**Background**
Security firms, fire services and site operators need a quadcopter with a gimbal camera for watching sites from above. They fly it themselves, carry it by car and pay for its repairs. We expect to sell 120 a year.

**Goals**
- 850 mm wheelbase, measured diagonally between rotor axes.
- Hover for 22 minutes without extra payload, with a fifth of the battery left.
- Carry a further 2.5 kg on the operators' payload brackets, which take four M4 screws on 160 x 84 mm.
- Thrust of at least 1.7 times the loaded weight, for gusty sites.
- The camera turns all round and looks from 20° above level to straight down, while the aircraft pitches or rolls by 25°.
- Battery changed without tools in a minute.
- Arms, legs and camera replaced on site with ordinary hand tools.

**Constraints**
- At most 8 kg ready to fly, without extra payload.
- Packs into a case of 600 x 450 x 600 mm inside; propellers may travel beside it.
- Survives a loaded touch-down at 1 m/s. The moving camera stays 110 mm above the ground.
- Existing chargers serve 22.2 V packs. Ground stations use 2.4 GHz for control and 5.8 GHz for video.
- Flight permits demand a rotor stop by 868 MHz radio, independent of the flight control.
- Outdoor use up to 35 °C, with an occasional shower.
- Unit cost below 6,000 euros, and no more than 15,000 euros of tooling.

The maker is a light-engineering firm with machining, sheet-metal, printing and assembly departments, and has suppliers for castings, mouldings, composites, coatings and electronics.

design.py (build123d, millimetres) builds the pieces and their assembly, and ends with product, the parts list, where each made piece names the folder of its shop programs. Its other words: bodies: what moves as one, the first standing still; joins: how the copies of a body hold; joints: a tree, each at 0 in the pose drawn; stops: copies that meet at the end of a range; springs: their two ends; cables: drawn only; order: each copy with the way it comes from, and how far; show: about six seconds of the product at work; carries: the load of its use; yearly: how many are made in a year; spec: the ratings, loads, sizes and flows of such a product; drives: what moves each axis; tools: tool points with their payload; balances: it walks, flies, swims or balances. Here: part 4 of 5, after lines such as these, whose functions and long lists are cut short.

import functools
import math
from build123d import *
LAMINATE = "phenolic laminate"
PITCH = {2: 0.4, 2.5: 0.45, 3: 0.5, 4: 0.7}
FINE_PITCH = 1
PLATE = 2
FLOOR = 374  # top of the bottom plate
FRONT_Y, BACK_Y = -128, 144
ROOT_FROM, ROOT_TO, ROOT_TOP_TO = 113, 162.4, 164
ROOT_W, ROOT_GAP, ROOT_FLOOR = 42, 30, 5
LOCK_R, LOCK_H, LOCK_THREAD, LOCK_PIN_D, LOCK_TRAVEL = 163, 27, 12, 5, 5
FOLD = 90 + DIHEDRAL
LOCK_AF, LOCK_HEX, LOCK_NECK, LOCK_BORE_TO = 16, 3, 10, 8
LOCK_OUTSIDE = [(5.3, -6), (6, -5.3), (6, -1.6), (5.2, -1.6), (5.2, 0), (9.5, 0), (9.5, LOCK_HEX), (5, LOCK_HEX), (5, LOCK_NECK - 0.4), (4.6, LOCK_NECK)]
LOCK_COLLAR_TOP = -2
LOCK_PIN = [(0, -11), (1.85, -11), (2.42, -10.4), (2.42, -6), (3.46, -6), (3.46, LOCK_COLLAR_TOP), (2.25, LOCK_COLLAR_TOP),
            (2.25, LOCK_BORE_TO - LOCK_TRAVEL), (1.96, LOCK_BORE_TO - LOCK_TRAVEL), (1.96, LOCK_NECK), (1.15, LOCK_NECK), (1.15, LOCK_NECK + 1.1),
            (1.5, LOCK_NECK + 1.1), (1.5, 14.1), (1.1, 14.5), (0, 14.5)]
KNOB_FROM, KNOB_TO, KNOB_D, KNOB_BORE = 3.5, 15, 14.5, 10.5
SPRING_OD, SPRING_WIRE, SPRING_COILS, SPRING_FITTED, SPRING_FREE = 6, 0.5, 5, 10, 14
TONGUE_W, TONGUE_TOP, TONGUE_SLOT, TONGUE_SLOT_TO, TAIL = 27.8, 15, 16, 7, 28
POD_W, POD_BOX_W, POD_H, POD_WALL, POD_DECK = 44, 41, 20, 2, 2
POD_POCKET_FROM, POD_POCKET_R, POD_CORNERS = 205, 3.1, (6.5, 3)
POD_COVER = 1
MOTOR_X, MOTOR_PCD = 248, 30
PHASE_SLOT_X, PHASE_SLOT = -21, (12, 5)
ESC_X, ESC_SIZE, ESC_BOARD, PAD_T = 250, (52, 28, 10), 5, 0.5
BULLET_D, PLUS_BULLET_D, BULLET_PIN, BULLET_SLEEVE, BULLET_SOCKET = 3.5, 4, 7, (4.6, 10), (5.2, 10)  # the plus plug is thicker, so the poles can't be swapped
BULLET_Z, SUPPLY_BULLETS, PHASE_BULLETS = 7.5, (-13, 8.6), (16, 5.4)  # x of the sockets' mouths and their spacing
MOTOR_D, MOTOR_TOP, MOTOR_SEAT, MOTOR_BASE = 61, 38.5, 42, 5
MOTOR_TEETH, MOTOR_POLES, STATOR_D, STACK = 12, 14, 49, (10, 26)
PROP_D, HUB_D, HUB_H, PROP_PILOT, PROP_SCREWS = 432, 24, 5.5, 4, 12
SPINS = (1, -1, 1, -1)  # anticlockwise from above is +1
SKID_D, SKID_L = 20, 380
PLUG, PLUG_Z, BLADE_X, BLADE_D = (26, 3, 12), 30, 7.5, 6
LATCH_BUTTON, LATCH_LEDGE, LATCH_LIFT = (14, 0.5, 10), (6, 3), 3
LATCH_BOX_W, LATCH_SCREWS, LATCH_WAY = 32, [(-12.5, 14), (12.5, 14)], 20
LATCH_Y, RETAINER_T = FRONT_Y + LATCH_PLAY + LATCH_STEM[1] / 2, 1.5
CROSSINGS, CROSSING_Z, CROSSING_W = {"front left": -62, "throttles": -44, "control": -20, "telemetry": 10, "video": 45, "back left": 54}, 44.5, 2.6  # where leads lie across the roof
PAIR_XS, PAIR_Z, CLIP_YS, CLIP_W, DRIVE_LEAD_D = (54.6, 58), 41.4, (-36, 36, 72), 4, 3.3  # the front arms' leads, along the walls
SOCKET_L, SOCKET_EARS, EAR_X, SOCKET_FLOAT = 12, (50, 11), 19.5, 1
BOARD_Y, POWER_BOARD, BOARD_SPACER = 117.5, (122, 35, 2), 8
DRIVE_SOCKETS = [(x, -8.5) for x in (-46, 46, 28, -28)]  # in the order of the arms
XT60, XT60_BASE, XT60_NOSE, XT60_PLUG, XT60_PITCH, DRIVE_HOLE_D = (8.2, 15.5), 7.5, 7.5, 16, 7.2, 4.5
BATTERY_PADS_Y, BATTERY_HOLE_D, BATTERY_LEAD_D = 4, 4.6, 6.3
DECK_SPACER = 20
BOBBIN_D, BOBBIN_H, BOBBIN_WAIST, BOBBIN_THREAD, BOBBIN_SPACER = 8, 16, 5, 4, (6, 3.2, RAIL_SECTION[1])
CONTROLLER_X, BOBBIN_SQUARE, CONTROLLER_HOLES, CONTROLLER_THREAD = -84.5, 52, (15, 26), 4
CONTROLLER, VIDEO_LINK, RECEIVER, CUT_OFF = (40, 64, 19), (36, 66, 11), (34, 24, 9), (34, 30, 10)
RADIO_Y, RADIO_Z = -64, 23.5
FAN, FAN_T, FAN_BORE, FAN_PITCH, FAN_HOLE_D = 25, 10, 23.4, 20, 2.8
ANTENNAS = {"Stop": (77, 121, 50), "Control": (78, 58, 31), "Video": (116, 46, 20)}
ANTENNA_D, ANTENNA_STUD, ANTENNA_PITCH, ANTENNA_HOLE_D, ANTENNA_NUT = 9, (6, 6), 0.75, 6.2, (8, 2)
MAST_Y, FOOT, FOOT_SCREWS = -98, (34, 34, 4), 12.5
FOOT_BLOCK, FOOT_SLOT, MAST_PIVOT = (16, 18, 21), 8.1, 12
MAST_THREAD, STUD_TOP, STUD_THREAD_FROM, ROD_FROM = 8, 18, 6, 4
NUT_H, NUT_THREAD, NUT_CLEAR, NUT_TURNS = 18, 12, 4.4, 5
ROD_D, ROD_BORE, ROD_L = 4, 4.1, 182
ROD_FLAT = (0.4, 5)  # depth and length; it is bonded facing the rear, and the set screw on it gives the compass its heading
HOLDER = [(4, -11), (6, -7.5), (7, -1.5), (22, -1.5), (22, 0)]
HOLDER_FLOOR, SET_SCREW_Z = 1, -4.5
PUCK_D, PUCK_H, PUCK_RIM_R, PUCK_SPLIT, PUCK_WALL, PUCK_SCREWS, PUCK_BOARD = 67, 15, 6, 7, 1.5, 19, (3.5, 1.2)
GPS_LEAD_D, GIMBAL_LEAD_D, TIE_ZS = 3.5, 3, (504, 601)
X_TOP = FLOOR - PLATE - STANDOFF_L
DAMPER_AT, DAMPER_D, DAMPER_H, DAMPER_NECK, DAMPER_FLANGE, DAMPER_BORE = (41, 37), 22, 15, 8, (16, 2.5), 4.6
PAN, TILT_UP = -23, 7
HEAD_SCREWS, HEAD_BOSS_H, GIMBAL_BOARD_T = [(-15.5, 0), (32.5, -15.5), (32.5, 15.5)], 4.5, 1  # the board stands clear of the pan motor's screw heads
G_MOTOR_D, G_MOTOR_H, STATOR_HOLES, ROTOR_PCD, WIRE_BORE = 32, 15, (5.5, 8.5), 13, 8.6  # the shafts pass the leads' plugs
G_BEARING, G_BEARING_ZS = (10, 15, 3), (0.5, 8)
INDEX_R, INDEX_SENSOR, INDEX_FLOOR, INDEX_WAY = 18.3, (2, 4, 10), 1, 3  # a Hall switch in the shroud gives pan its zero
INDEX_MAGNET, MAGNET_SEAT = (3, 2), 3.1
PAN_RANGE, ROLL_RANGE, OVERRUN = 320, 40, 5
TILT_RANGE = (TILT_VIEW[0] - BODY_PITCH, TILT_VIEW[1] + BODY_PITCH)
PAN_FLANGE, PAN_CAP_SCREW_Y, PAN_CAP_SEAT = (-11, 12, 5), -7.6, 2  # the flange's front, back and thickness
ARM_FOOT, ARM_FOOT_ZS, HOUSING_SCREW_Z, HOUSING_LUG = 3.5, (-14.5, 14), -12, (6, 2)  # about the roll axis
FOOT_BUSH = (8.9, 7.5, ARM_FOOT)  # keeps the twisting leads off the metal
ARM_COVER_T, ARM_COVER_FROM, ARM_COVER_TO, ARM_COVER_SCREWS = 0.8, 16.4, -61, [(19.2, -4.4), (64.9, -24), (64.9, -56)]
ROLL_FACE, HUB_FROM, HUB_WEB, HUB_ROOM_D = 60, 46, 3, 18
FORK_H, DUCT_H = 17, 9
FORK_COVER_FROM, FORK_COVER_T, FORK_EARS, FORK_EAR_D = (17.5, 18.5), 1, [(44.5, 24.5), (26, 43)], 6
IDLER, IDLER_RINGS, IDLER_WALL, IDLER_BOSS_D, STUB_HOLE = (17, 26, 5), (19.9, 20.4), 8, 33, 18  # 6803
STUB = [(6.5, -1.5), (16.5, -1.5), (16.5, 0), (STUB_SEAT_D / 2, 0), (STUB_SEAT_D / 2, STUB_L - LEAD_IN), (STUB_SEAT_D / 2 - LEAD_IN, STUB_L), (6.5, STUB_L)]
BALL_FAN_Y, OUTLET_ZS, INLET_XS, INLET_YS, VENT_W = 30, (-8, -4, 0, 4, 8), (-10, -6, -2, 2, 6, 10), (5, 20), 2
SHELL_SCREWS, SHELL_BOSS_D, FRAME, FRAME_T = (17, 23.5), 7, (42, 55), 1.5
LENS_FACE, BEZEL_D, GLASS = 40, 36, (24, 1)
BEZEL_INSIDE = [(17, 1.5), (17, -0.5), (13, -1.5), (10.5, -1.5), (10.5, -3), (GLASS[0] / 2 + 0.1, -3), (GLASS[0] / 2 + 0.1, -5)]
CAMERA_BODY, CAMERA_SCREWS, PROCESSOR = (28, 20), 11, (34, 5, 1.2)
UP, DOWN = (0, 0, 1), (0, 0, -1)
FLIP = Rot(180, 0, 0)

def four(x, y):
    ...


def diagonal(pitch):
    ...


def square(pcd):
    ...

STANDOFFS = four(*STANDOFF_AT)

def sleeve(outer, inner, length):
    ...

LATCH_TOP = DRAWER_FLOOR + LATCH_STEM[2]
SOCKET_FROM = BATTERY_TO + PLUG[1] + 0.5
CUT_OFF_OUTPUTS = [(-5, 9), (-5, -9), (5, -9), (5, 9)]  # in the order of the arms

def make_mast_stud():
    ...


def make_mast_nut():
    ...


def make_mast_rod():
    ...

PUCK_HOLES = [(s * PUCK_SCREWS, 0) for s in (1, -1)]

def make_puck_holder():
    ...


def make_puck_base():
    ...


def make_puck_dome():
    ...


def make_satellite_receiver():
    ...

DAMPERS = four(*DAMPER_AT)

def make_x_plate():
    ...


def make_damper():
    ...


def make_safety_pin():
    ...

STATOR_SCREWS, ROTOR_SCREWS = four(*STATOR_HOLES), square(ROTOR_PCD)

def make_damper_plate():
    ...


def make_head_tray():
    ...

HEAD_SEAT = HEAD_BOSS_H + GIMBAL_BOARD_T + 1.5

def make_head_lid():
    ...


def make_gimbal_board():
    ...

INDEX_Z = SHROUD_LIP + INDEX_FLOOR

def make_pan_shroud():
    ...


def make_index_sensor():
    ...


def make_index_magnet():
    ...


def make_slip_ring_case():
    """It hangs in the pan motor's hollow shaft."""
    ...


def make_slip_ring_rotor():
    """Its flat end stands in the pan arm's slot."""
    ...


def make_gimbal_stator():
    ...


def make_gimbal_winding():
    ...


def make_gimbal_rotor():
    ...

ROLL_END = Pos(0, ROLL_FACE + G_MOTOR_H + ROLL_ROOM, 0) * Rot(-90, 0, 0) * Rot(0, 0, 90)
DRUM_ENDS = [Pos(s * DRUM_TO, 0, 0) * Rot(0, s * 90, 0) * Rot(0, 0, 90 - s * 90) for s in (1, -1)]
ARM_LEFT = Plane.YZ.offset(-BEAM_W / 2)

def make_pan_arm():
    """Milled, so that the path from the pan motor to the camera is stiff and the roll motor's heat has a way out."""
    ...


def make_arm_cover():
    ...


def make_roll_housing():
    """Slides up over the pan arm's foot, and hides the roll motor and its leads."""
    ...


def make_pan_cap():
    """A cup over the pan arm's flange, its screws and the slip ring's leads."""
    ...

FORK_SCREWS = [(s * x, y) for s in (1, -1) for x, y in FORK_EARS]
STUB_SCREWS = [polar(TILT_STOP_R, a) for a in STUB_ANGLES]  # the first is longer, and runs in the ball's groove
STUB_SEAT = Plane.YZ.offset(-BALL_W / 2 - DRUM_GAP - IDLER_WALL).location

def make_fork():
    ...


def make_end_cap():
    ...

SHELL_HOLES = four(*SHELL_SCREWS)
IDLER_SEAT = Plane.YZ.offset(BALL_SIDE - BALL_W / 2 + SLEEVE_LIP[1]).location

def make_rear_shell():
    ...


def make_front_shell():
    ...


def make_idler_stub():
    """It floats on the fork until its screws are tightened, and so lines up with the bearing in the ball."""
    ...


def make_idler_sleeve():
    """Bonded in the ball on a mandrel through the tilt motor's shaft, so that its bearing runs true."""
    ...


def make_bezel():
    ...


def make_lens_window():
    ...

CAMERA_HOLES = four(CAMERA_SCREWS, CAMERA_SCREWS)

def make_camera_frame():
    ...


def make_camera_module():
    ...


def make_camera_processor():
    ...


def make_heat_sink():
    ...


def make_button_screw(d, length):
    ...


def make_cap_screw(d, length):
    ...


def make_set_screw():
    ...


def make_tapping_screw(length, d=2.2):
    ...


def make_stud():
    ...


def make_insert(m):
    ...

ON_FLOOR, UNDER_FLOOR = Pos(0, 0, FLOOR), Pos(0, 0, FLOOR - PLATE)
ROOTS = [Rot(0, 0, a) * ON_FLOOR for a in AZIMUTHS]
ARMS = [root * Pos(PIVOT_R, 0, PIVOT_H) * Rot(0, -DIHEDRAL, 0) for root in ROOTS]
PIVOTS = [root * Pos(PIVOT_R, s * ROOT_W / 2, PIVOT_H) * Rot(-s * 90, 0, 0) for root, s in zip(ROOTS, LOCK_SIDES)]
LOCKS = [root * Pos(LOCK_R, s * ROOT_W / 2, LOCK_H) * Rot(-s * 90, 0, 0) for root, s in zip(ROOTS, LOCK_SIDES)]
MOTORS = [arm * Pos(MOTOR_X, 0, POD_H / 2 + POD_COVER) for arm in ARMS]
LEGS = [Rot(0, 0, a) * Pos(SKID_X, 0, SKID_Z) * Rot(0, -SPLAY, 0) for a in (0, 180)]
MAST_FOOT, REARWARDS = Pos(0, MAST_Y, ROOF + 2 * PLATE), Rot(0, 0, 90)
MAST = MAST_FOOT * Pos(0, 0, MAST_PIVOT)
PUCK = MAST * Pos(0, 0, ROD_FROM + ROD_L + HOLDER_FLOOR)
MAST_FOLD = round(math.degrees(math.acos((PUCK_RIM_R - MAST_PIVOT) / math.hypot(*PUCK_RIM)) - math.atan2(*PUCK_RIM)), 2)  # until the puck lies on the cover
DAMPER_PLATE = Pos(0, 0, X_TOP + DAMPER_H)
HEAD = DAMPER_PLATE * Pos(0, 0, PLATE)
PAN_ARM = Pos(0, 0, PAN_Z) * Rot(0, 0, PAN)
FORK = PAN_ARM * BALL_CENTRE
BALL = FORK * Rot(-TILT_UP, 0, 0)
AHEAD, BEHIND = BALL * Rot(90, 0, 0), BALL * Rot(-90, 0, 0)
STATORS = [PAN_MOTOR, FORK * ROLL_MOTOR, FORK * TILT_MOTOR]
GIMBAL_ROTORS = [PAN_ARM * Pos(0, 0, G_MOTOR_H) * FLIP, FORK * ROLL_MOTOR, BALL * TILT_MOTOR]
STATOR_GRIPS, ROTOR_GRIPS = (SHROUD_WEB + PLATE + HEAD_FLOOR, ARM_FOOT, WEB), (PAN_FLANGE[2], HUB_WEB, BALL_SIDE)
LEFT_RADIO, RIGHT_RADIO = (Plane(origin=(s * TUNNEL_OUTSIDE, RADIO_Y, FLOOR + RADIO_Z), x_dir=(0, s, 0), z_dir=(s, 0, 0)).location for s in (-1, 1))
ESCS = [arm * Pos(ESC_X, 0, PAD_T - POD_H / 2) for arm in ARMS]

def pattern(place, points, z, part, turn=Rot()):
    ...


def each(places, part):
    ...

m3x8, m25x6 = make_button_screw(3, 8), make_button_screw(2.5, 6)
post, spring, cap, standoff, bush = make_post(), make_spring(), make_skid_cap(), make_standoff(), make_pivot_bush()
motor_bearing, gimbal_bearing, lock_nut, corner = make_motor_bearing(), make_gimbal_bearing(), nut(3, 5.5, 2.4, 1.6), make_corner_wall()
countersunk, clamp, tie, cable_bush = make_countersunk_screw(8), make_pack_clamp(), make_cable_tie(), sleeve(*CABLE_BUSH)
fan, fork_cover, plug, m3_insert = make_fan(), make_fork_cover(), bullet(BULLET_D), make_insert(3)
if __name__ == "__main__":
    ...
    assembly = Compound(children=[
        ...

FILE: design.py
        MAST * REARWARDS * make_mast_stud(),  # Mast stud-1
        MAST_FOOT * Pos(0, 0, FOOT_BLOCK[2]) * make_mast_nut(),  # Mast nut-1
        MAST * Pos(0, 0, ROD_FROM) * make_mast_rod(),  # Mast rod-1
        PUCK * make_puck_holder(),  # Puck holder-1
        PUCK * Pos(0, ROD_D / 2 - ROD_FLAT[0] + 5, SET_SCREW_Z) * Rot(-90, 0, 0) * make_set_screw(),  # Holder set screw-1
        PUCK * make_puck_base(),  # Puck base-1
        PUCK * Pos(0, 0, PUCK_BOARD[0]) * make_satellite_receiver(),  # Satellite receiver-1
        PUCK * make_puck_dome(),  # Puck dome-1
        *pattern(PUCK, PUCK_HOLES, HOLDER[-2][1], make_tapping_screw(13), FLIP),  # Puck screw
        *[Pos(0, MAST_Y, z) * tie for z in TIE_ZS],  # Cable tie
        *[Pos(x, y, X_TOP) * Rot(0, 0, 0 if y > 0 else 180) * standoff for x, y in STANDOFFS],  # Standoff
        *pattern(UNDER_FLOOR, STANDOFFS, PLATE / 2 + 8, make_stud()),  # Standoff stud
        Pos(0, 0, X_TOP - PLATE) * make_x_plate(),  # X plate-1
        *pattern(Pos(0, 0, X_TOP), STANDOFFS, -PLATE, m3x8, FLIP),  # X plate screw
        *pattern(Pos(0, 0, X_TOP), DAMPERS, DAMPER_H / 2, make_damper()),  # Damper
        *pattern(HEAD, DAMPERS, DAMPER_FLANGE[1], make_safety_pin()),  # Safety pin
        *pattern(HEAD, DAMPERS, DAMPER_FLANGE[1], sleeve(9, 3.2, 0.8)),  # Safety washer
        *pattern(HEAD, DAMPERS, DAMPER_FLANGE[1] + 0.8, make_button_screw(3, 6)),  # Safety screw
        DAMPER_PLATE * make_damper_plate(),  # Damper plate-1
        DAMPER_PLATE * make_pan_shroud(),  # Pan shroud-1
        DAMPER_PLATE * Pos(INDEX_R, 0, INDEX_Z) * make_index_sensor(),  # Index sensor-1
        DAMPER_PLATE * make_slip_ring_case(),  # Slip ring case-1
        PAN_ARM * make_slip_ring_rotor(),  # Slip ring rotor-1
        HEAD * make_head_tray(),  # Head tray-1
        *pattern(HEAD, HEAD_SCREWS, HEAD_BOSS_H, make_insert(2)),  # Head insert
        HEAD * Pos(0, 0, HEAD_BOSS_H) * make_gimbal_board(),  # Gimbal board-1
        HEAD * make_head_lid(),  # Head lid-1
        *pattern(HEAD, HEAD_SCREWS, HEAD_SEAT, make_cap_screw(2, 5)),  # Lid screw
        *each(STATORS, make_gimbal_stator()),  # Gimbal stator
        *each(STATORS, make_gimbal_winding()),  # Gimbal winding
        *[m * Pos(0, 0, z) * gimbal_bearing for m in STATORS for z in G_BEARING_ZS],  # Gimbal bearing
        *each(GIMBAL_ROTORS, make_gimbal_rotor()),  # Gimbal rotor
        *pattern(STATORS[0], STATOR_SCREWS, -STATOR_GRIPS[0], make_cap_screw(2, 8), FLIP),  # Pan stator screw
        *pattern(STATORS[1], STATOR_SCREWS, -STATOR_GRIPS[1], make_cap_screw(2, 6), FLIP),  # Roll stator screw
        *pattern(STATORS[2], STATOR_SCREWS, -STATOR_GRIPS[2], make_cap_screw(2, 5), FLIP),  # Tilt stator screw
        *pattern(GIMBAL_ROTORS[0], ROTOR_SCREWS, G_MOTOR_H + ROTOR_GRIPS[0], make_cap_screw(2, 8)),  # Pan rotor screw
        *[s for k in (1, 2) for s in pattern(GIMBAL_ROTORS[k], ROTOR_SCREWS, G_MOTOR_H + ROTOR_GRIPS[k], make_cap_screw(2, 6))],  # Rotor screw
        PAN_ARM * make_pan_arm(),  # Pan arm-1
        PAN_ARM * Pos(0, INDEX_R, -INDEX_MAGNET[1]) * make_index_magnet(),  # Index magnet-1
        STATORS[1] * FLIP * sleeve(*FOOT_BUSH),  # Foot bush-1
        PAN_ARM * ARM_LEFT.location * Pos(0, 0, -ARM_COVER_T) * make_arm_cover(),  # Arm cover-1
        *pattern(PAN_ARM * ARM_LEFT.location, ARM_COVER_SCREWS, -ARM_COVER_T, make_cap_screw(2, 4), FLIP),  # Arm cover screw
        PAN_ARM * make_pan_cap(),  # Pan cap-1
        PAN_ARM * Pos(0, PAN_CAP_SCREW_Y, -PAN_FLANGE[2] - PAN_CAP_SEAT) * FLIP * make_cap_screw(2, 6),  # Pan cap screw-1
        FORK * make_roll_housing(),  # Roll housing-1
        STATORS[1] * Pos(0, HOUSING_SCREW_Z, -ARM_FOOT - HOUSING_LUG[1]) * FLIP * make_cap_screw(2, 5),  # Housing screw-1
        FORK * make_fork(),  # Fork-1
        *each([FORK * Pos(0, 0, -FORK_H / 2 - FORK_COVER_T), FORK * Pos(0, 0, -FORK_H / 2) * Rot(0, 180, 0)], fork_cover),  # Fork cover
        *pattern(FORK, FORK_SCREWS, -FORK_H / 2 - FORK_COVER_T, make_tapping_screw(6.5), FLIP),  # Fork cover screw
        *each([FORK * end for end in (ROLL_END, *DRUM_ENDS)], make_end_cap()),  # End cap
        BALL * IDLER_SEAT * make_idler_sleeve(),  # Idler sleeve-1
        BALL * IDLER_SEAT * sleeve(IDLER[1], IDLER_RINGS[1], IDLER[2]),  # Idler outer ring-1
        FORK * IDLER_SEAT * sleeve(IDLER_RINGS[0], IDLER[0], IDLER[2]),  # Idler inner ring-1
        FORK * STUB_SEAT * make_idler_stub(),  # Idler stub-1
        *pattern(FORK * STUB_SEAT, STUB_SCREWS, 0, make_insert(2), FLIP),  # Fork insert
        *pattern(FORK * STUB_SEAT, STUB_SCREWS[:1], STUB[0][1], make_cap_screw(2, 12), FLIP),  # Stop screw
        *pattern(FORK * STUB_SEAT, STUB_SCREWS[1:], STUB[0][1], make_cap_screw(2, 5), FLIP),  # Stub screw
        BEHIND * Pos(0, 0, BALL_FAN_Y - FAN_T) * fan,  # Camera fan-1
        *[BALL * Pos(x, BALL_FAN_Y - FAN_T, z) * Rot(90, 0, 0) * make_tapping_screw(16) for x, z in diagonal(FAN_PITCH)],  # Camera fan screw
        BALL * make_rear_shell(),  # Rear shell-1
        BALL * make_front_shell(),  # Front shell-1
        *pattern(BEHIND, SHELL_HOLES, FRAME_T + 2, make_tapping_screw(9.5)),  # Shell screw
        AHEAD * Pos(0, 0, LENS_FACE) * make_bezel(),  # Bezel-1
        AHEAD * Pos(0, 0, LENS_FACE + BEZEL_INSIDE[4][1]) * make_lens_window(),  # Lens window-1
        BEHIND * make_camera_frame(),  # Camera frame-1
        AHEAD * make_camera_module(),  # Camera module-1
        BEHIND * Pos(0, 0, FRAME_T) * make_camera_processor(),  # Camera processor-1
        BEHIND * Pos(0, 0, FRAME_T + sum(PROCESSOR[1:]) + 1.3) * make_heat_sink(),  # Heat sink-1
        *pattern(BEHIND, CAMERA_HOLES, FRAME_T + sum(PROCESSOR[1:]), make_cap_screw(2, 12)),  # Camera screw
    ])


# ---------------------------------------------------------------- product

ALUMINIUM, STAINLESS, NYLON = "aluminium 6061-T6", "stainless steel 303", "PA12"
SHEET, HARD_ALUMINIUM, PIN_STEEL, STAINLESS_A2 = "aluminium 5052-H32", "aluminium 7075-T6", "alloy steel 42CrMo4", "stainless steel 304"
CARBON, ANODISED, DYED, GLOSS = "#26272b plastic", "black anodised", "#1d1e22 plastic", "black paint"
ARM_NAMES = ("front left", "front right", "back right", "back left")
ROTOR_MOTOR = "brushless outrunner motor 4916, 420 KV, 22.2 V 30 A (40 A peak), 45 N with a 17 inch propeller"
GIMBAL_MOTOR = "hollow-shaft brushless gimbal motor 2605 with Hall angle sensors, 12 V 0.8 A"
SLIP_RING = "capsule slip ring 7.9, 20 circuits of 1 A with a video pair, leads and plugs at both ends"
ROTOR_RPM, ROTOR_THRUST = 7250, 45  # at full throttle: 0.86 N m, 39 A and 19.1 V at the motor. Hover is 4,480 rpm and 0.33 N m, and with the payload 5,220 and 0.45
AXES = ("pan", "roll", "tilt")


def made(material, finish, **more):
    return {"material": material, "finish": finish, **more}


def bought(name, material=None, finish=None, grams=None, **more):
    given = {"bought": name, "material": material, "finish": finish, "grams": grams, **more}
    return {key: value for key, value in given.items() if value is not None}


def black(name):
    return bought(name, STAINLESS_A2, "blackened steel")


def threads(d, points, start, end, male=False, pitch=None):
    return [{"male": male, "d": d, "pitch": pitch or PITCH[d], "from": [x, y, start], "to": [x, y, end]} for x, y in points]


def copies(name, count=1, group=0):
    return [f"{name}-{group * count + k + 1}" for k in range(count)]


def of_arm(k, **counts):
    return [c for name, count in counts.items() for c in copies(name.replace("_", " "), count, k)]


def spot(place, x=0, y=0, z=0):
    return [round(v, 3) for v in (place * Pos(x, y, z)).position]


def way(place, x=0, y=0, z=0):
    return [round(v, 5) for v in ((place * Pos(x, y, z)).position - place.position).normalized()]


def put(names, direction=UP, travel=60, **more):
    return {"put": [names] if isinstance(names, str) else names, "from": list(direction), "travel": travel, **more}


def group(name, steps, direction, travel, **more):
    return [{"group": name, "steps": steps}, put("@" + name, direction, travel, **more)]


def first(*names):
    return {"put": list(names)}


def propeller_of(k):
    return f"Propeller {'CCW' if SPINS[k] > 0 else 'CW'}-{k // 2 + 1}"


CENTRE = [(0, 0)]
PIECES = {
    "Bottom plate": made(HARD_ALUMINIUM, ANODISED), "Top plate": made(HARD_ALUMINIUM, ANODISED), "Cover": made(HARD_ALUMINIUM, ANODISED),
    "Side wall": made(NYLON, DYED), "Corner wall": made(NYLON, DYED), "Back wall": made(NYLON, DYED), "Post": made(ALUMINIUM, "red anodised"),
    "Root bracket": made(ALUMINIUM, ANODISED, threads=[
        {"male": False, "d": LOCK_THREAD, "pitch": FINE_PITCH, "from": [LOCK_R, s * ROOT_W / 2, LOCK_H], "to": [LOCK_R, s * ROOT_GAP / 2, LOCK_H]} for s in (1, -1)]),
    "Pivot pin": made(PIN_STEEL, "blackened steel"),
    "Lock housing": made(ALUMINIUM, ANODISED, threads=threads(LOCK_THREAD, CENTRE, LOCK_OUTSIDE[0][1], LOCK_OUTSIDE[2][1], True, FINE_PITCH)),
    "Lock pin": made(PIN_STEEL, "zinc steel", threads=threads(3, CENTRE, LOCK_PIN[-1][1], LOCK_PIN[-4][1], True)),
    "Lock knob": made(ALUMINIUM, "red anodised", threads=threads(3, CENTRE, LOCK_NECK, KNOB_TO)),
    "Lock spring": made("stainless steel 304", "stainless steel", folder="spring"), "Latch spring": made("stainless steel 304", "stainless steel", folder="spring"),
    "Knuckle": made(ALUMINIUM, ANODISED), "Arm tube": made(ALUMINIUM, ANODISED),
    "Root liner": made(ALUMINIUM, ANODISED), "Pod frame": made(ALUMINIUM, ANODISED),
    "Pod top": made(LAMINATE, CARBON), "Pod bottom": made(SHEET, ANODISED),
    "Propeller washer": made(ALUMINIUM, "dark grey anodised"),
    "Leg socket": made(ALUMINIUM, ANODISED), "Leg tube": made(HARD_ALUMINIUM, ANODISED), "Skid tube": made(HARD_ALUMINIUM, ANODISED), "Tee": made(NYLON, DYED),
    "Leg end": made(ALUMINIUM, ANODISED), "Leg plug": made(NYLON, DYED),
    "Front skid cap": made("rubber EPDM", "black rubber", folder="skid_cap"), "Rear skid cap": made("rubber EPDM", "#c8322c rubber", folder="skid_cap"),
    "Drawer": made(NYLON, DYED), "Latch": made(NYLON, DYED), "Latch retainer": made(SHEET, "aluminium"), "Pack clamp": made(NYLON, DYED), "Battery tunnel": made(NYLON, DYED),
    "Drawer rail": made(ALUMINIUM, "aluminium"), "Lip guide": made(ALUMINIUM, "aluminium"),
    "Power board": made("FR4", "green"), "Gimbal board": made("FR4", "green"), "Avionics tray": made(LAMINATE, CARBON), "Controller tray": made(LAMINATE, CARBON),
    "Mast foot": made(ALUMINIUM, ANODISED),
    "Mast stud": made(STAINLESS, "blackened steel", threads=threads(MAST_THREAD, CENTRE, STUD_TOP, STUD_THREAD_FROM, True, FINE_PITCH)),
    "Mast nut": made(ALUMINIUM, ANODISED, threads=threads(MAST_THREAD, CENTRE, 0, NUT_THREAD, False, FINE_PITCH)),
    "Mast rod": made(HARD_ALUMINIUM, ANODISED),
    "Puck holder": made(ALUMINIUM, ANODISED), "Puck base": made(NYLON, DYED), "Puck dome": made(NYLON, DYED),
    "Standoff": made(ALUMINIUM, "aluminium"), "X plate": made(ALUMINIUM, ANODISED), "Safety pin": made(ALUMINIUM, ANODISED), "Damper plate": made(LAMINATE, CARBON),
    "Pan shroud": made(NYLON, DYED), "Head tray": made(NYLON, DYED), "Head lid": made(NYLON, DYED), "Pan arm": made(ALUMINIUM, ANODISED), "Pan cap": made(NYLON, DYED),
    "Fork": made(NYLON, GLOSS), "End cap": made(NYLON, DYED), "Rear shell": made(NYLON, GLOSS), "Front shell": made(NYLON, GLOSS),
    "Arm cover": made(SHEET, ANODISED), "Roll housing": made(NYLON, GLOSS), "Fork cover": made(SHEET, ANODISED), "Idler sleeve": made(ALUMINIUM, "aluminium"),
    "Idler stub": made(ALUMINIUM, "aluminium"), "Bezel": made(ALUMINIUM, ANODISED), "Camera frame": made(SHEET, "aluminium"),
}
for piece_name, entry in PIECES.items():
    entry.setdefault("folder", piece_name.lower().replace(" ", "_"))
PIECES |= {
    "Floor screw": black("ISO7380 M3x8"), "Roof screw": black("ISO7380 M3x8"), "Cover screw": black("ISO7380 M3x10"), "Pivot clip": black("DIN6799 4"),
    "Collar clamp screw": black("ISO4762 M2.5x10"), "Tube screw": bought("ISO10642 M3x8", STAINLESS_A2, "stainless steel"),
    "Pod clamp screw": bought("ISO4762 M3x16", STAINLESS_A2, "stainless steel"), "Pod top screw": black("ISO7380 M2.5x6"), "Pod bottom screw": black("ISO7380 M2.5x6"),
    "Motor screw": black("ISO7380 M4x8"), "Propeller screw": black("ISO4762 M3x12"), "Socket dowel": black("ISO2338 3x8"),
    "Tee bolt": black("ISO4762 M3x40"), "Tee nut": black("ISO10511 M3"), "Retainer screw": bought("TAPPING 2.2x6.5"),
    "Guide screw": black("ISO7380 M3x12"), "Rail screw": black("ISO7380 M3x6"), "Spacer screw": black("ISO7380 M3x5"), "Board screw": black("ISO7380 M3x5"),
    "Pod key screw": black("ISO10642 M3x10"), "Pack clamp screw": bought("TAPPING 2.2x9.5"), "Tunnel screw": black("ISO7380 M3x6"), "Bulkhead screw": black("ISO7380 M3x6"),
    "Bulkhead insert": bought("INSERT M3x4"), "Socket insert": bought("INSERT M3x4"), "Bay fan screw": black("TAPPING 3.5x9.5"), "Camera fan screw": bought("TAPPING 2.2x16"),
    "Bobbin screw": black("ISO7380 M3x10"), "Controller screw": black("ISO7380 M3x5"), "Index magnet": bought("MAGNET 3x2"),
    "Bay screw": black("ISO7380 M3x5"), "Tray screw": black("ISO7380 M3x5"), "Foot screw": black("ISO4762 M2.5x10"), "Foot nut": bought("ISO10511 M2.5"),
    "Mast pin": black("ISO2338 3x18"), "Holder set screw": black("ISO4026 M3x5"), "Puck screw": black("TAPPING 2.2x13"), "Standoff stud": bought("ROD M3x16"),
    "X plate screw": black("ISO7380 M3x8"), "Safety screw": black("ISO7380 M3x6"), "Head insert": bought("INSERT M2x3"), "Lid screw": black("ISO4762 M2x5"),
    "Pan stator screw": black("ISO4762 M2x8"), "Roll stator screw": black("ISO4762 M2x6"), "Tilt stator screw": black("ISO4762 M2x5"),
    "Pan rotor screw": black("ISO4762 M2x8"), "Rotor screw": black("ISO4762 M2x6"), "Arm cover screw": black("ISO4762 M2x4"), "Pan cap screw": black("ISO4762 M2x6"),
    "Housing screw": black("ISO4762 M2x5"), "Fork cover screw": black("TAPPING 2.2x6.5"),
    "Shell screw": black("TAPPING 2.2x9.5"), "Camera screw": black("ISO4762 M2x12"), "Leg screw": black("ISO7380 M3x8"),
    "Fork insert": bought("INSERT M2x3"), "Stop screw": black("ISO4762 M2x12"), "Stub screw": black("ISO4762 M2x5"),
    "Idler outer ring": bought("BEARING 6803"), "Idler inner ring": bought("BEARING 6803"),
    "Safety washer": bought("large or penny washer ISO7093 M3, 9 x 0.8, zinc steel", "zinc steel", "blackened steel", 0.35),
    "Pivot bush": bought("flanged plain bush 5 x 7 x 14.5, flange 11, plastic", "filled pa6 with solid lubricant", "dark grey plastic", 0.48),
    "Cable bush": bought("nylon sleeve 14.9 x 13.6 x 7", "PA6", "black plastic", 0.25),
    "Foot bush": bought("split nylon sleeve 8.9 x 7.5 x 3.5", "PA6", "black plastic", 0.07),
    "Grommet": bought("split rubber grommet for a 6 mm hole, 6 x 4, 2 mm panel", "rubber", "black rubber", 0.25, flexible=True),
    "Hole plug": bought("rubber blanking plug for a 7 mm hole, head 10, 2 mm panel", "rubber", "black rubber", 0.3, flexible=True),
    "Socket grommet": bought("soft silicone grommet for a 7 mm hole, 7 x 4, 2 mm panel", "silicone", "blue rubber", 0.3, flexible=True),
    "Shoulder screw": bought("grommet screw M3 with a 4 x 5 shoulder and a 10 mm flat head", "zinc steel", "zinc steel", 1.6, threads=threads(3, CENTRE, 0, -4, True)),
    "Drawer buffer": bought("self-adhesive foam pad 30 x 10 x 5", "foam", "black rubber", 0.3),
    **{f"{link} antenna": bought(f"{kind}, {ANTENNAS[link][2]} long, with an M6x0.75 panel stud and a coaxial lead", "TPE and brass", "black rubber", grams,
                                 threads=threads(ANTENNA_STUD[0], CENTRE, ANTENNA_STUD[1], 0, True, ANTENNA_PITCH))
       for link, kind, grams in (("Stop", "helical stub antenna 868 MHz", 6), ("Control", "quarter-wave stub antenna 2.4 GHz", 4), ("Video", "quarter-wave stub antenna 5.8 GHz", 3))},
    "Antenna nut": bought("thin panel nut M6x0.75, hexagon 8, 2 thick, brass", "brass", "nickel", 0.52,
                          threads=threads(ANTENNA_STUD[0], CENTRE, 0, ANTENNA_NUT[1], False, ANTENNA_PITCH)),
    "Index sensor": bought("Hall switch probe 2 x 4 x 10, sensing at its end, 20 mT, 3.3 V, with lead and plug", "PBT", "black plastic", 0.3),
    "Bobbin spacer": bought("round spacer M3 x 5, bore 3.2, outside 6, aluminium", "aluminium", "aluminium", 0.27),
    "Board spacer": bought("aluminium spacer M3 x 8, threaded, 5.5 across flats", "aluminium", "aluminium", 0.45, threads=threads(3, CENTRE, 0, BOARD_SPACER)),
    "Deck spacer": bought("aluminium round spacer M3 x 20, threaded, outside 6", "aluminium", "aluminium", 1.21, threads=threads(3, CENTRE, 0, DECK_SPACER)),
    "Bobbin": bought("silicone gel anti-vibration bobbin 8 x 16, 0.33 N/mm, two M3 tapped holes", "silicone gel and brass", "blue rubber", 1.4,
                     threads=threads(3, CENTRE, 0, BOBBIN_THREAD) + threads(3, CENTRE, BOBBIN_H, BOBBIN_H - BOBBIN_THREAD)),
    "Motor base": bought(ROTOR_MOTOR, "aluminium 7075", ANODISED, 34, threads=threads(4, square(MOTOR_PCD), 0, MOTOR_BASE)),
    "Motor stator": bought(ROTOR_MOTOR, "silicon steel", "green paint", 82), "Motor winding": bought(ROTOR_MOTOR, "copper", "copper", 48),
    "Motor bearing": bought(ROTOR_MOTOR, "bearing steel", "steel", 3.8),
    "Motor bell": bought(ROTOR_MOTOR, "aluminium and steel", ANODISED, 66, threads=threads(3, [(s * PROP_SCREWS / 2, 0) for s in (1, -1)], MOTOR_SEAT, MOTOR_SEAT - 6)),
    "Motor magnets": bought(ROTOR_MOTOR, "neodymium", "nickel", 32), "Motor clip": bought(ROTOR_MOTOR, "spring steel", "blackened steel", 0.2),
    "Propeller CCW": bought("carbon propeller 17 x 5.8, anticlockwise", "carbon fibre", "#35363b plastic", 28),
    "Propeller CW": bought("carbon propeller 17 x 5.8, clockwise", "carbon fibre", "#35363b plastic", 28),
    "Thermal tape": bought("double-sided thermally conductive tape 50 x 26 x 0.5", "filled acrylic adhesive", "white plastic", 1),
    "Speed controller": bought("brushless speed controller 60 A, its current limit set to 40 A, 22.2 V, bullet sockets", "circuit board", "#20306a plastic", 28),
    "Bullet plug": bought("sleeved bullet plug 3.5 mm, 60 A", "brass", "black plastic", 0.7), "Plus bullet plug": bought("sleeved bullet plug 4 mm, 70 A", "brass", "red plastic", 0.9),
    "Drive socket": bought("XT60 board socket, 60 A", "PA6 and brass", "yellow plastic", 3.3), "Drive plug": bought("XT60 cable plug, 60 A", "PA6 and brass", "yellow plastic", 3.3),
    "Battery": bought("semi-solid lithium-ion battery pack 6S 22.2 V 16 Ah, 160 A, in a hard case with protection board, fuse, thermistor and plug",
                      "lithium cells", "#2b4f86 plastic", 1650),

    "Battery socket": bought("floating panel-mount anti-spark battery connector, two pins, 160 A", "PA6 and brass", "yellow plastic", 12),
    "Flight controller": bought("flight controller with gyroscopes, accelerometers and barometer, 5 V 4 W", "aluminium case", "dark grey anodised", 66,
                                threads=threads(3, four(*CONTROLLER_HOLES), CONTROLLER[2], CONTROLLER[2] - CONTROLLER_THREAD)),
    "Video link": bought("video and telemetry transmitter 5.8 GHz, 22.2 V 7 W, finned, with two antenna ports and a fan output", "aluminium case", "grey anodised", 62),
    "Bay fan": bought("fan 25 x 25 x 10, 12 V 0.7 W", "PBT", "black plastic", 6),
    "Camera fan": bought("fan 25 x 25 x 10, 12 V 0.7 W", "PBT", "black plastic", 6),
    "Slip ring case": bought(SLIP_RING, "PBT and gold", "black plastic", 2), "Slip ring rotor": bought(SLIP_RING, "PBT and gold", "black plastic", 1),
    "Receiver": bought("radio control diversity receiver 2.4 GHz with two antenna ports, 5 V 0.5 W", "ABS case", "black plastic", 13),
    "Cut-off": bought("radio flight termination switch 868 MHz with two antenna ports and its own protected cell", "ABS case", "orange plastic", 20),
    "Satellite receiver": bought("satellite receiver and compass module with patch antenna, 5 V 0.5 W", "circuit board", "#1f5c3a plastic", 20),
    **{name: bought("cable tie 2.5 x 100, nylon, 80 N", "pa66", "black plastic", 0.3, flexible=True) for name in ("Cable tie", "Post tie", "Plate tie")},
    "Damper": bought("gimbal damping ball 22 x 15", "silicone", "black rubber", 4),
    "Gimbal stator": bought(GIMBAL_MOTOR, "aluminium", ANODISED, 6, threads=threads(2, STATOR_SCREWS, 0, 3)),
    "Gimbal winding": bought(GIMBAL_MOTOR, "copper on silicon steel", "copper", 12), "Gimbal bearing": bought(GIMBAL_MOTOR, "bearing steel", "steel", 1),
    "Gimbal rotor": bought(GIMBAL_MOTOR, "aluminium, steel and magnets", ANODISED, 14, threads=threads(2, ROTOR_SCREWS, G_MOTOR_H, G_MOTOR_H - 3.5)),
    "Lens window": bought("coated optical window 24 x 1", "glass", "clear", 1.1),
    "Camera module": bought("4K zoom camera module, 5 V 1.5 W", "aluminium and glass", "#101418 plastic", 32, threads=threads(2, CAMERA_HOLES, 0, 6)),
    "Camera processor": bought("camera processor board with gyroscope and fan output, 12 V 2.5 W", "circuit board", "#1f5c3a plastic", 9),
    "Heat sink": bought("finned heat sink 15 x 15 x 10 with thermal tape", "aluminium", "aluminium", 2.6),
}


def motor_fixed(k):
    return of_arm(k, Motor_base=1, Motor_stator=1, Motor_winding=1, Motor_bearing=2)


def motor_moving(k):
    return of_arm(k, Motor_bell=1, Motor_magnets=1, Motor_clip=1)


def gimbal_fixed(k):
    return of_arm(k, Gimbal_stator=1, Gimbal_winding=1, Gimbal_bearing=2)


BODIES = {"frame": ["Bottom plate-1"]}
JOINS, JOINTS, STOPS, SPRINGS, DRIVES = [], [], [], [], []
for k, arm in enumerate(ARM_NAMES):
    n = k + 1
    BODIES[f"{arm} arm"] = motor_fixed(k) + of_arm(
        k, Knuckle=1, Pivot_bush=2, Cable_bush=2, Collar_clamp_screw=2, Tube_screw=2, Arm_tube=1, Root_liner=1, Pod_frame=1, Pod_clamp_screw=2, Pod_top=1,
        Pod_bottom=1, Pod_key_screw=1, Pod_top_screw=4, Pod_bottom_screw=4, Thermal_tape=1, Speed_controller=1, Bullet_plug=4, Plus_bullet_plug=1, Motor_screw=4)
    BODIES[f"{arm} rotor"] = motor_moving(k) + [propeller_of(k)] + of_arm(k, Propeller_washer=1, Propeller_screw=2)
    BODIES[f"{arm} lock"] = of_arm(k, Lock_pin=1, Lock_knob=1)
    JOINS += [[bush, f"Knuckle-{n}", "press"] for bush in copies("Pivot bush", 2, k)]  # sold oversize for an H7 seat, and drawn as fitted
    JOINS += [[bush, f"{wall}-{n}", "glue"] for bush, wall in zip(copies("Cable bush", 2, k), ("Knuckle", "Pod frame"))]
    JOINS += [[f"{a}-{n}", f"{b}-{n}", how] for a, b, how in (
        ("Arm tube", "Knuckle", "clamp"), ("Arm tube", "Pod frame", "clamp"), ("Root liner", "Arm tube", "glue"),
        ("Thermal tape", "Pod bottom", "glue"), ("Speed controller", "Thermal tape", "glue"), ("Drive plug", "Drive socket", "press"))]
    JOINS += [[plug, f"Speed controller-{n}", "press"] for plug in of_arm(k, Bullet_plug=4, Plus_bullet_plug=1)] + [[f"Drive socket-{n}", "Power board-1", "solder"]]
    JOINTS += [
        {"name": f"{arm} lock", "type": "slide", "on": "frame", "moves": f"{arm} lock", "at": spot(LOCKS[k]), "axis": way(LOCKS[k], z=1), "range": [0, LOCK_TRAVEL]},
        {"name": f"{arm} fold", "type": "hinge", "on": "frame", "moves": f"{arm} arm", "at": spot(ARMS[k]), "axis": way(ARMS[k], y=1), "range": [0, FOLD],
         "after": {f"{arm} lock": LOCK_TRAVEL}, "holds_by": [f"Lock pin-{n}", f"Knuckle-{n}"]},
        {"name": f"{arm} rotor", "type": "hinge", "on": f"{arm} arm", "moves": f"{arm} rotor", "at": spot(MOTORS[k]), "axis": way(MOTORS[k], z=SPINS[k])}]
    STOPS += [{"joint": f"{arm} fold", "at": at, "between": [f"Knuckle-{n}", f"Root bracket-{n}"]} for at in (0, FOLD)]
    STOPS += [{"joint": f"{arm} lock", "at": at, "between": [f"{part}-{n}", f"Lock housing-{n}"]} for at, part in ((0, "Lock knob"), (LOCK_TRAVEL, "Lock pin"))]
    SPRINGS += [{"copy": f"Lock spring-{n}", "from": [f"{arm} lock", spot(LOCKS[k], z=LOCK_COLLAR_TOP)], "to": ["frame", spot(LOCKS[k], z=LOCK_BORE_TO)]}]
    DRIVES += [{"joint": f"{arm} rotor", "by": [f"Motor base-{n}", f"Motor bell-{n}"], "rated": 0.65, "peak": 0.88, "speed": ROTOR_RPM * 6}]

BODIES |= {
    "drawer": ["Drawer-1", "Latch retainer-1", "Latch spring-1", "Battery-1", *copies("Retainer screw", 2), *copies("Pack clamp", 4), *copies("Pack clamp screw", 4)],
    "latch": ["Latch-1"],
    "mast": ["Mast stud-1", "Mast rod-1", "Puck holder-1", "Holder set screw-1", "Puck base-1", "Puck dome-1", "Satellite receiver-1", *copies("Puck screw", 2),
             *copies("Cable tie", 2)],
    "mast nut": ["Mast nut-1"],
    "pan arm": ["Pan arm-1", "Foot bush-1", "Pan cap-1", "Pan cap screw-1", "Arm cover-1", "Roll housing-1", "Housing screw-1", "Gimbal rotor-1", "Slip ring rotor-1", "End cap-1",
                "Index magnet-1", *copies("Arm cover screw", 3), *copies("Pan rotor screw", 4), *gimbal_fixed(1), *copies("Roll stator screw", 4)],
    "fork": ["Fork-1", "Gimbal rotor-2", "End cap-2", "End cap-3", "Idler stub-1", "Idler inner ring-1", "Stop screw-1", *copies("Stub screw", 2), *copies("Fork insert", 3),
             *copies("Fork cover", 2), *copies("Fork cover screw", 4), *copies("Rotor screw", 4), *gimbal_fixed(2), *copies("Tilt stator screw", 4)],
    "ball": ["Rear shell-1", "Front shell-1", "Gimbal rotor-3", "Idler sleeve-1", "Idler outer ring-1", "Bezel-1", "Lens window-1", "Camera frame-1", "Camera module-1",
             "Camera processor-1", "Heat sink-1", "Camera fan-1", *copies("Camera fan screw", 2), *copies("Rotor screw", 4, 1), *copies("Shell screw", 4),
             *copies("Camera screw", 4)],
}
JOINS += [[f"{piece}-{n}", f"Leg tube-{n}", "glue"] for piece in ("Leg end", "Leg plug") for n in (1, 2)]
JOINS += [[f"Skid tube-{n}", f"Tee-{n}", "glue"] for n in (1, 2)]
JOINS += [[f"{end} skid cap-{n}", f"Skid tube-{n}", "press"] for end in ("Front", "Rear") for n in (1, 2)]
JOINS += [[pin, f"Leg socket-{k + 1}", "press"] for k in (0, 1) for pin in copies("Socket dowel", 2, k)]
JOINS += [[damper, plate, "snap"] for damper in copies("Damper", 4) for plate in ("X plate-1", "Damper plate-1")]
JOINS += [[f"Safety pin-{n}", f"Damper-{n}", "press"] for n in range(1, 5)]
JOINS += [[ring, "Battery socket-1", "snap"] for ring in copies("Socket grommet", 2)]
JOINS += [[stopper, "Top plate-1", "snap"] for stopper in copies("Hole plug", 4)]
JOINS += [[tie, "Mast rod-1", "tie"] for tie in copies("Cable tie", 2)] + [["Post tie-1", "Post-10", "tie"], ["Plate tie-1", "X plate-1", "tie"]]
JOINS += [[insert, host, "press"] for name, count, host in (("Head insert", 3, "Head tray-1"), ("Fork insert", 3, "Fork-1"), ("Bulkhead insert", 2, "Battery tunnel-1"),
                                                            ("Socket insert", 2, "Battery tunnel-1")) for insert in copies(name, count)]  # knurled and melted in
JOINS += [[unit, seat, "glue"] for unit, seat in (
    ("Video link-1", "Avionics tray-1"), ("Receiver-1", "Battery tunnel-1"), ("Cut-off-1", "Battery tunnel-1"), ("Drawer buffer-1", "Battery tunnel-1"),
    ("Heat sink-1", "Camera processor-1"))]  # tape that peels off
JOINS += [
    ["Mast pin-1", "Mast foot-1", "press"], ["Mast rod-1", "Mast stud-1", "glue"], ["Grommet-1", "Bottom plate-1", "snap"], ["Foot bush-1", "Pan arm-1", "glue"],
    ["End cap-1", "Roll housing-1", "snap"], ["End cap-2", "Fork-1", "snap"], ["End cap-3", "Fork-1", "snap"], ["Idler sleeve-1", "Rear shell-1", "glue"],
    ["Idler outer ring-1", "Idler sleeve-1", "press"], ["Bezel-1", "Front shell-1", "glue"], ["Lens window-1", "Bezel-1", "glue"],
    ["Index sensor-1", "Pan shroud-1", "glue"], ["Index magnet-1", "Pan arm-1", "glue"]]
# The gimbal's ranges are the controller's. Roll's dog and tilt's stop screw meet 5 degrees further on, give those axes their zero and save the leads
# Pan has a slip ring and no stop: at power-up it turns until its magnet passes the index sensor
JOINTS += [
    {"name": "pan", "type": "hinge", "on": "frame", "moves": "pan arm", "at": spot(PAN_ARM), "axis": list(UP), "range": [-PAN_RANGE - PAN, PAN_RANGE - PAN]},
    {"name": "roll", "type": "hinge", "on": "pan arm", "moves": "fork", "at": spot(FORK, y=ROLL_FACE), "axis": way(FORK, y=-1), "range": [-ROLL_RANGE, ROLL_RANGE]},
    {"name": "tilt", "type": "hinge", "on": "fork", "moves": "ball", "at": spot(FORK), "axis": way(FORK, x=1), "range": [TILT_UP + end for end in TILT_RANGE]},
    {"name": "mast nut", "type": "screw", "on": "mast", "moves": "mast nut", "at": spot(MAST), "axis": list(UP), "pitch": FINE_PITCH, "range": [0, 360 * NUT_THREAD / FINE_PITCH],
     "comes_out": True},
    {"name": "mast fold", "type": "hinge", "on": "frame", "moves": "mast", "at": spot(MAST), "axis": [-1, 0, 0], "range": [0, MAST_FOLD],
     "after": {"mast nut": 360 * NUT_TURNS}, "holds_by": ["Mast nut-1", "Mast foot-1"]},
    {"name": "drawer", "type": "slide", "on": "frame", "moves": "drawer", "at": [0, FRONT_Y, FLOOR], "axis": [0, -1, 0], "range": [0, 230],
     "after": {"latch": LATCH_LIFT}, "comes_out": True},
    {"name": "latch", "type": "slide", "on": "drawer", "moves": "latch", "at": [0, LATCH_Y, FLOOR + LATCH_TOP], "axis": list(UP), "range": [0, LATCH_LIFT]}]
STOPS += [{"joint": "mast fold", "at": 0, "between": ["Mast stud-1", "Mast foot-1"]}, {"joint": "mast fold", "at": MAST_FOLD, "between": ["Puck base-1", "Cover-1"]}]
STOPS += [{"joint": "latch", "at": at, "between": ["Latch-1", "Drawer-1"]} for at in (0, LATCH_LIFT)]
STOPS += [{"joint": "drawer", "at": 0, "between": ["Drawer-1", "Bottom plate-1"]}]
SPRINGS += [{"copy": "Latch spring-1", "from": ["latch", [0, LATCH_Y, FLOOR + LATCH_TOP]], "to": ["drawer", [0, LATCH_Y, FLOOR + LATCH_TOP + SPRING_FITTED]]}]
DRIVES += [{"joint": axis, "by": [f"Gimbal stator-{k + 1}", f"Gimbal rotor-{k + 1}"], "rated": 0.04, "peak": 0.08, "speed": speed}
           for k, (axis, speed) in enumerate(zip(AXES, (180, 120, 120)))]


def arm_steps(k):
    arm, n = ARMS[k], k + 1
    out, inward, above, below = way(arm, x=1), way(arm, x=-1), way(arm, z=1), way(arm, z=-1)
    sides = [way(arm, y=s) for s in (1, -1)]
    root_bush, pod_bush = copies("Cable bush", 2, k)
    pod = [first(f"Pod frame-{n}"), put(pod_bush, inward, 45), put(f"Pod top-{n}", above, 30), put(copies("Pod top screw", 4, k), above, 20),
           put(motor_fixed(k) + motor_moving(k), above, 30), put(copies("Motor screw", 4, k), below, 40)]
    controller = [first(f"Pod bottom-{n}"), put(f"Thermal tape-{n}", above, 10), put(f"Speed controller-{n}", above, 10),
                  {"put": of_arm(k, Bullet_plug=4, Plus_bullet_plug=1), "path": [[(BULLET_PIN + 1) * v for v in inward], [15 * v for v in above]]}]
    steps = [first(f"Arm tube-{n}"), put(f"Root liner-{n}", inward, 45), put(f"Knuckle-{n}", inward, 50),
             put(root_bush, inward, 45),
             *(put(c, side, 15) for name in ("Pivot bush", "Tube screw") for c, side in zip(copies(name, 2, k), sides)),
             put(copies("Collar clamp screw", 2, k), sides[0], 30), *group(f"pod {n}", pod, out, 45), put(f"Pod key screw-{n}", sides[0], 15),
             put(copies("Pod clamp screw", 2, k), above, 30), *group(f"controller {n}", controller, below, 30), put(copies("Pod bottom screw", 4, k), below, 20)]
    lock = [first(f"Lock housing-{n}"), put(f"Lock spring-{n}", way(LOCKS[k], z=-1), 25), put(f"Lock pin-{n}", way(LOCKS[k], z=-1), 30),
            put(f"Lock knob-{n}", way(LOCKS[k], z=1), 20)]
    return [*group(f"arm {n}", steps, way(ROOTS[k], x=1), 60), put(f"Pivot pin-{n}", way(PIVOTS[k], z=1), 50), put(f"Pivot clip-{n}", way(PIVOTS[k], x=1), 15),
            *group(f"lock {n}", lock, way(LOCKS[k], z=1), 20)]


def leg_steps(k):
    leg, n = LEGS[k], k + 1
    outside, inside, up, down = way(leg, x=1), way(leg, x=-1), way(leg, z=1), way(leg, z=-1)
    tube = [first(f"Leg tube-{n}"), put(f"Leg end-{n}", up, 25), put(f"Leg plug-{n}", down, 45)]
    steps = [first(f"Tee-{n}"), put(f"Skid tube-{n}", (0, -1, 0), SKID_L), *group(f"leg tube {n}", tube, up, 45),
             put(copies("Tee bolt", 2, k), outside, 50), put(copies("Tee nut", 2, k), inside, 20),
             put(f"Front skid cap-{n}", (0, -1, 0), 40), put(f"Rear skid cap-{n}", (0, 1, 0), 40)]
    return [*group(f"leg {n}", steps, down, 60), put(copies("Leg screw", 2, k), up, 25)]


def gimbal_motor(k):
    return gimbal_fixed(k) + [f"Gimbal rotor-{k + 1}"]


FRONT, BACK = (0, -1, 0), (0, 1, 0)
FORWARD, REARWARD, RIGHT, LEFT = way(FORK, y=-1), way(FORK, y=1), way(FORK, x=1), way(FORK, x=-1)
LENSWARD, TAILWARD = way(BALL, y=-1), way(BALL, y=1)
POSTS = copies("Post", 12)
# Threads in metal take medium threadlocker, the lock housings and knobs too, unless they have a lock nut; the mast nut stays dry
ORDER = [
    first("Bottom plate-1"), put("Grommet-1", UP, 10), put(copies("Root bracket", 4) + copies("Leg socket", 2) + POSTS[:8]), put(copies("Floor screw", 32), DOWN, 20),
    put(copies("Socket dowel", 4), UP, 15), put(copies("Drawer rail", 2), UP, 60), put(copies("Rail screw", 4), DOWN, 20), put(copies("Lip guide", 2), DOWN, 20),
    put(copies("Guide screw", 4), DOWN, 25), put(copies("Standoff", 4), DOWN, 20), put(copies("Standoff stud", 4)), put(POSTS[8:]),
    {"put": ["Post tie-1"], "in_place": "tied"}, put("Bay fan-1"), put(copies("Bay fan screw", 2), DOWN, 20),
    put([c for link in ANTENNAS for c in copies(f"{link} antenna", 2)], DOWN, 20), put(copies("Antenna nut", 6), UP, 15),
    put(copies("Bobbin spacer", 2) + copies("Deck spacer", 4)), put(copies("Bobbin", 4)), put(copies("Bobbin screw", 4) + copies("Bay screw", 4), DOWN, 20),
    {"group": "flight controller", "steps": [first("Flight controller-1"), put("Controller tray-1", UP, 15), put(copies("Controller screw", 4), UP, 15)]},
    {"put": ["@flight controller"], "path": [[0, 0, 19], [2, 0, 0], [0, 0, 40]]},  # past the leg socket, which leans inward
    put("Avionics tray-1"), put(copies("Tray screw", 8)), put("Video link-1"),
    *group("tunnel", [first("Battery tunnel-1"), put(copies("Bulkhead insert", 2), DOWN, 10), put(copies("Socket insert", 2), BACK, 10), put("Drawer buffer-1", FRONT, 10),
                      put("Receiver-1", (-1, 0, 0), 15), put("Cut-off-1", (1, 0, 0), 15)], UP, 60),
    put(copies("Tunnel screw", 4)), put(copies("Bulkhead screw", 2), DOWN, 20), put(copies("Board spacer", 4)), put(copies("Spacer screw", 4), DOWN, 20),
    *group("power", [first("Power board-1"), put(copies("Drive socket", 4), UP, 20)], UP, 60), put(copies("Board screw", 4)),
    *group("socket", [first("Battery socket-1"), put(copies("Socket grommet", 2), BACK, 10)], BACK, 20), put(copies("Shoulder screw", 2), BACK, 15),
    *(step for k in range(4) for step in arm_steps(k)), put(copies("Drive plug", 4), UP, 10), *leg_steps(0), *leg_steps(1),
    put(copies("Side wall", 2) + copies("Corner wall", 2) + ["Back wall-1"]), put("Top plate-1", UP, 30), put(copies("Roof screw", 24), UP, 20),
    put(copies("Hole plug", 4), UP, 10),
    *group("cover", [
        first("Cover-1"), put("Mast foot-1", UP, 20), put(copies("Foot screw", 4), UP, 30), put(copies("Foot nut", 4), DOWN, 15), put("Mast stud-1", UP, 30),
        put("Mast pin-1", (1, 0, 0), 30), put("Mast rod-1", UP, 25), put("Mast nut-1", UP, 200),
        *group("puck", [first("Puck base-1"), put("Satellite receiver-1", UP, 20), put("Puck dome-1", UP, 20), put("Puck holder-1", DOWN, 20),
                        put(copies("Puck screw", 2), DOWN, 30)], UP, 20),
        put("Holder set screw-1", BACK, 35), {"put": copies("Cable tie", 2), "in_place": "tied"}], UP, 20),
    put(copies("Cover screw", 4), UP, 20),
    *group("gimbal", [
        first("Pan shroud-1"), put("Index sensor-1", UP, 25), put(["Slip ring case-1", "Slip ring rotor-1"], UP, 25), put("Damper plate-1", UP, 20),
        put(gimbal_motor(0), DOWN, 30), *group("head", [first("Head tray-1"), put(copies("Head insert", 3), UP, 15)], UP, 20), put(copies("Pan stator screw", 4), UP, 25),
        put("Gimbal board-1", UP, 20), put(copies("Damper", 4), DOWN, 20), put("X plate-1", DOWN, 20), put(copies("Safety pin", 4), DOWN, 35),
        put(copies("Safety washer", 4), UP, 15), put(copies("Safety screw", 4), UP, 20),
        *group("pan arm", [first("Pan arm-1"), put("Index magnet-1", UP, 10), put("Roll housing-1", DOWN, 40), put("Housing screw-1", REARWARD, 30),
                           put(gimbal_motor(1), FORWARD, 25), put(copies("Roll stator screw", 4), REARWARD, 30), put("Foot bush-1", REARWARD, 30)], DOWN, 20),
        put(copies("Pan rotor screw", 4), DOWN, 25), put("Arm cover-1", LEFT, 15), put(copies("Arm cover screw", 3), LEFT, 15), put("Pan cap-1", DOWN, 20),
        put("Pan cap screw-1", DOWN, 20),
        *group("fork", [first("Fork-1"), put(copies("Fork insert", 3), LEFT, 25), put(gimbal_motor(2), LEFT, 25), put(copies("Tilt stator screw", 4), RIGHT, 25)], FORWARD, 30),
        put(copies("Rotor screw", 4), FORWARD, 30),
        *group("rear shell", [first("Rear shell-1"), put("Camera fan-1", LENSWARD, 40), put(copies("Camera fan screw", 2), LENSWARD, 40)], FORWARD, 80),
        put(copies("Rotor screw", 4, 1), LEFT, 20),  # the driver passes through the left drum
        *group("idler", [first("Idler sleeve-1"), put(["Idler outer ring-1", "Idler inner ring-1"], RIGHT, 10)], RIGHT, 10),
        put("Idler stub-1", LEFT, 40), put(["Stop screw-1", *copies("Stub screw", 2)], LEFT, 35), put(copies("Fork cover", 2), DOWN, 15), put(copies("Fork cover screw", 4), DOWN, 15),
        *group("camera", [first("Camera frame-1"), put("Camera module-1", LENSWARD, 20), put("Camera processor-1", TAILWARD, 20),
                          put(copies("Camera screw", 4), TAILWARD, 25), put("Heat sink-1", TAILWARD, 15)], LENSWARD, 50),
        *group("front shell", [first("Bezel-1"), put("Lens window-1", TAILWARD, 10), put("Front shell-1", TAILWARD, 15)], LENSWARD, 50),
        *({"put": [f"Shell screw-{k + 1}"], "path": [[45 * v for v in TAILWARD], [45 * v for v in way(BEHIND, y=y)]]} for k, (_, y) in enumerate(SHELL_HOLES)),
        put("End cap-1", REARWARD, 20), put("End cap-2", RIGHT, 20), put("End cap-3", LEFT, 20), put("Head lid-1", UP, 20), put(copies("Lid screw", 3), UP, 20)], DOWN, 50),
    put(copies("X plate screw", 4), DOWN, 20), {"put": ["Plate tie-1"], "in_place": "tied"},
    *group("drawer", [first("Drawer-1"), {"put": ["Latch-1"], "path": [[0, LATCH_WAY, 0], [0, 0, 50]]},
                      put("Latch spring-1", BACK, 15), put("Latch retainer-1", BACK, 15), put(copies("Retainer screw", 2), BACK, 20), put("Battery-1"),
                      put(copies("Pack clamp", 4), UP, 15), put(copies("Pack clamp screw", 4), UP, 15)], FRONT, 240, aside={"Latch-1": [0, 0, LATCH_LIFT]}),
    *(put(names, way(MOTORS[k], z=1), 25) for k in range(4) for names in (propeller_of(k), f"Propeller washer-{k + 1}", copies("Propeller screw", 2, k)))]

WORLD = Pos()


def through(body, place, *points):
    """Points of a cable on one body, each as x, y, z and its direction."""
    return [[body, spot(place, *p[:3]), way(place, *p[3:])] for p in points]


def cable(d, finish, *runs):
    return {"d": d, "finish": finish, "through": [point for run in runs for point in run]}


ARM_SIDES = (-1, 1, 1, -1)
PLUG_TOP = BOARD_SPACER + POWER_BOARD[2]


def in_body(*points):
    return through("frame", ON_FLOOR, *points)


def plugged(place, size, socket):
    """The floor of a socket in the top of a case."""
    return through("frame", place, (*socket, size[2] - 3, 0, 0, 1))


def backward(run):
    return [[body, at, [-v for v in direction]] for body, at, direction in reversed(run)]


def over_the_roof(name, s):
    """Across the tunnel toward one side, in the notches of its ribs."""
    return in_body(*((x, CROSSINGS[name], CROSSING_Z, s, 0, 0) for x in (-s * PAIR_XS[1], s * PAIR_XS[1])))


def drive_lead(k, plus):
    """From its plug on the power board to the speed controller. It passes under the pivot's bushes, so folding slackens it."""
    s, pole, arm = ARM_SIDES[k], 1 if plus else -1, f"{ARM_NAMES[k]} arm"
    x, y, t = DRIVE_SOCKETS[k][0], BOARD_Y + DRIVE_SOCKETS[k][1] + pole * XT60_PITCH / 2, 1.8 * s * pole
    start = (x, y, PLUG_TOP + XT60_BASE + XT60_PLUG, 0, 0, 1)
    if k < 2:  # in the clips along the tunnel, and in at the bracket's mouth
        lane = s * PAIR_XS[plus]
        run = in_body(start, (x + s * (6 + plus), y - 8, 43.2, s * 0.6, -0.8, 0), (lane, 88 + 2 * plus, 42.4, 0, -1, -0.1), (lane, CLIP_YS[-1] + 4, PAIR_Z, 0, -1, 0),
                      (lane, RADIO_Y - 4, PAIR_Z, 0, -1, 0)) + through("frame", ROOTS[k], (ROOT_FROM + 2, t - 10 * s, 39.5, 1, 0.1 * s, -0.3))
    else:  # behind the front arm's plug, and in at the bracket's window
        run = (in_body(start, (x + 7 * s, y + 7.5, 43.2, s, 1, 0), (s * 48, 119 + 4.5 * plus, 42.5, s, 0, -0.2))
               + through("frame", ROOTS[k], (127 + 4 * plus, s * ROOT_W / 2, 28, 0.2, -s, -0.3)))
    return cable(DRIVE_LEAD_D, "red silicone" if plus else "black silicone", run, through("frame", ROOTS[k], (146, t, 25, 1, 0, -0.1)),
                 through(arm, ARMS[k], (0, t, -5.5, 1, 0, 0), (TONGUE_SLOT_TO + 2, t, -3.9, 1, 0, 0.2), (100, (t + 1.8 * pole) / 2, (t - 1.8 * pole) / 2, 1, 0, 0),
                         (POD_POCKET_FROM - 2, 1.8 * pole, 0, 1, 0, 0)),
                 through(arm, ESCS[k], (SUPPLY_BULLETS[0] - BULLET_SLEEVE[1], pole * SUPPLY_BULLETS[1], BULLET_Z, 1, 0, 0)))


def throttle_lead(k):
    arm, t = f"{ARM_NAMES[k]} arm", 4.6
    run = [in_body((67.5, -66, 38.5, 0, 0.4, 1)) + over_the_roof("front left", -1) + in_body((-67, -63, 36, -0.2, -0.1, -1), (-69, -69, 17, -0.5, -0.6, -0.6)),
           [],
           in_body((67, -52, 14, 0, 1, 0), (61.5, -44.5, 13, -0.8, 0.6, 0), (56, -32, 12, 0, 1, 0), (56, 46, 12, 0, 1, 0)),
           in_body((67.5, -52, 33, 0, 1, 0), (61.5, -44.5, 34, -0.8, 0.6, 0), (56, -32, 34, 0, 1, 0), (56, 38, 34, 0, 1, 0), (65, 50, 36, 0.5, 0.5, 0.7))
           + over_the_roof("back left", -1) + in_body((-67, 55, 36, -0.3, 0.2, -1), (-73, 69, 15, -0.5, 0.7, -0.4))][k]
    return cable(1.8, "white plastic", plugged(RIGHT_RADIO, CUT_OFF, CUT_OFF_OUTPUTS[k]), run, through("frame", ROOTS[k], *((r, t, 13, 1, 0, 0) for r in (ROOT_FROM + 2, 146))),
                 through(arm, ARMS[k], (0, 4.8, -4.7, 1, 0, 0), (TONGUE_SLOT_TO + 2, 4.9, -2.4, 1, 0, 0.2), (100, 3, -5, 1, 0, 0), (POD_POCKET_FROM - 2, 0, -3.5, 1, 0, 0)),
                 through(arm, ESCS[k], (-ESC_SIZE[0] / 2, 0, ESC_BOARD + 1.2, 1, 0, 0)))


def phase_lead(k, side):
    """Long enough to be plugged in while the pod's bottom hangs open."""
    x, y, deck, arm = MOTOR_X + PHASE_SLOT_X, 3.2 * side, POD_H / 2 - POD_DECK, f"{ARM_NAMES[k]} arm"
    return cable(2.6, "black silicone", through(arm, ARMS[k], (x, y, POD_H / 2 + POD_COVER + STACK[0] - 3.5, 0, 0, -1), (x, y, deck + 1, 0, 0, -1), (x + 8, y, deck - 7, 1, 0, 0)),
                 through(arm, ESCS[k], (PHASE_BULLETS[0] - BULLET_SLEEVE[1], side * PHASE_BULLETS[1], BULLET_Z, 1, 0, 0)))


def battery_lead(s):
    x, y = s * BLADE_X, BOARD_Y + BATTERY_PADS_Y
    return cable(BATTERY_LEAD_D, "red silicone" if s > 0 else "black silicone",
                 in_body((x, SOCKET_FROM + SOCKET_L, PLUG_Z, 0, 1, 0), (x, y - PLUG_Z + PLUG_TOP, PLUG_Z, 0, 1, 0), (x, y, PLUG_TOP, 0, 0, -1)))
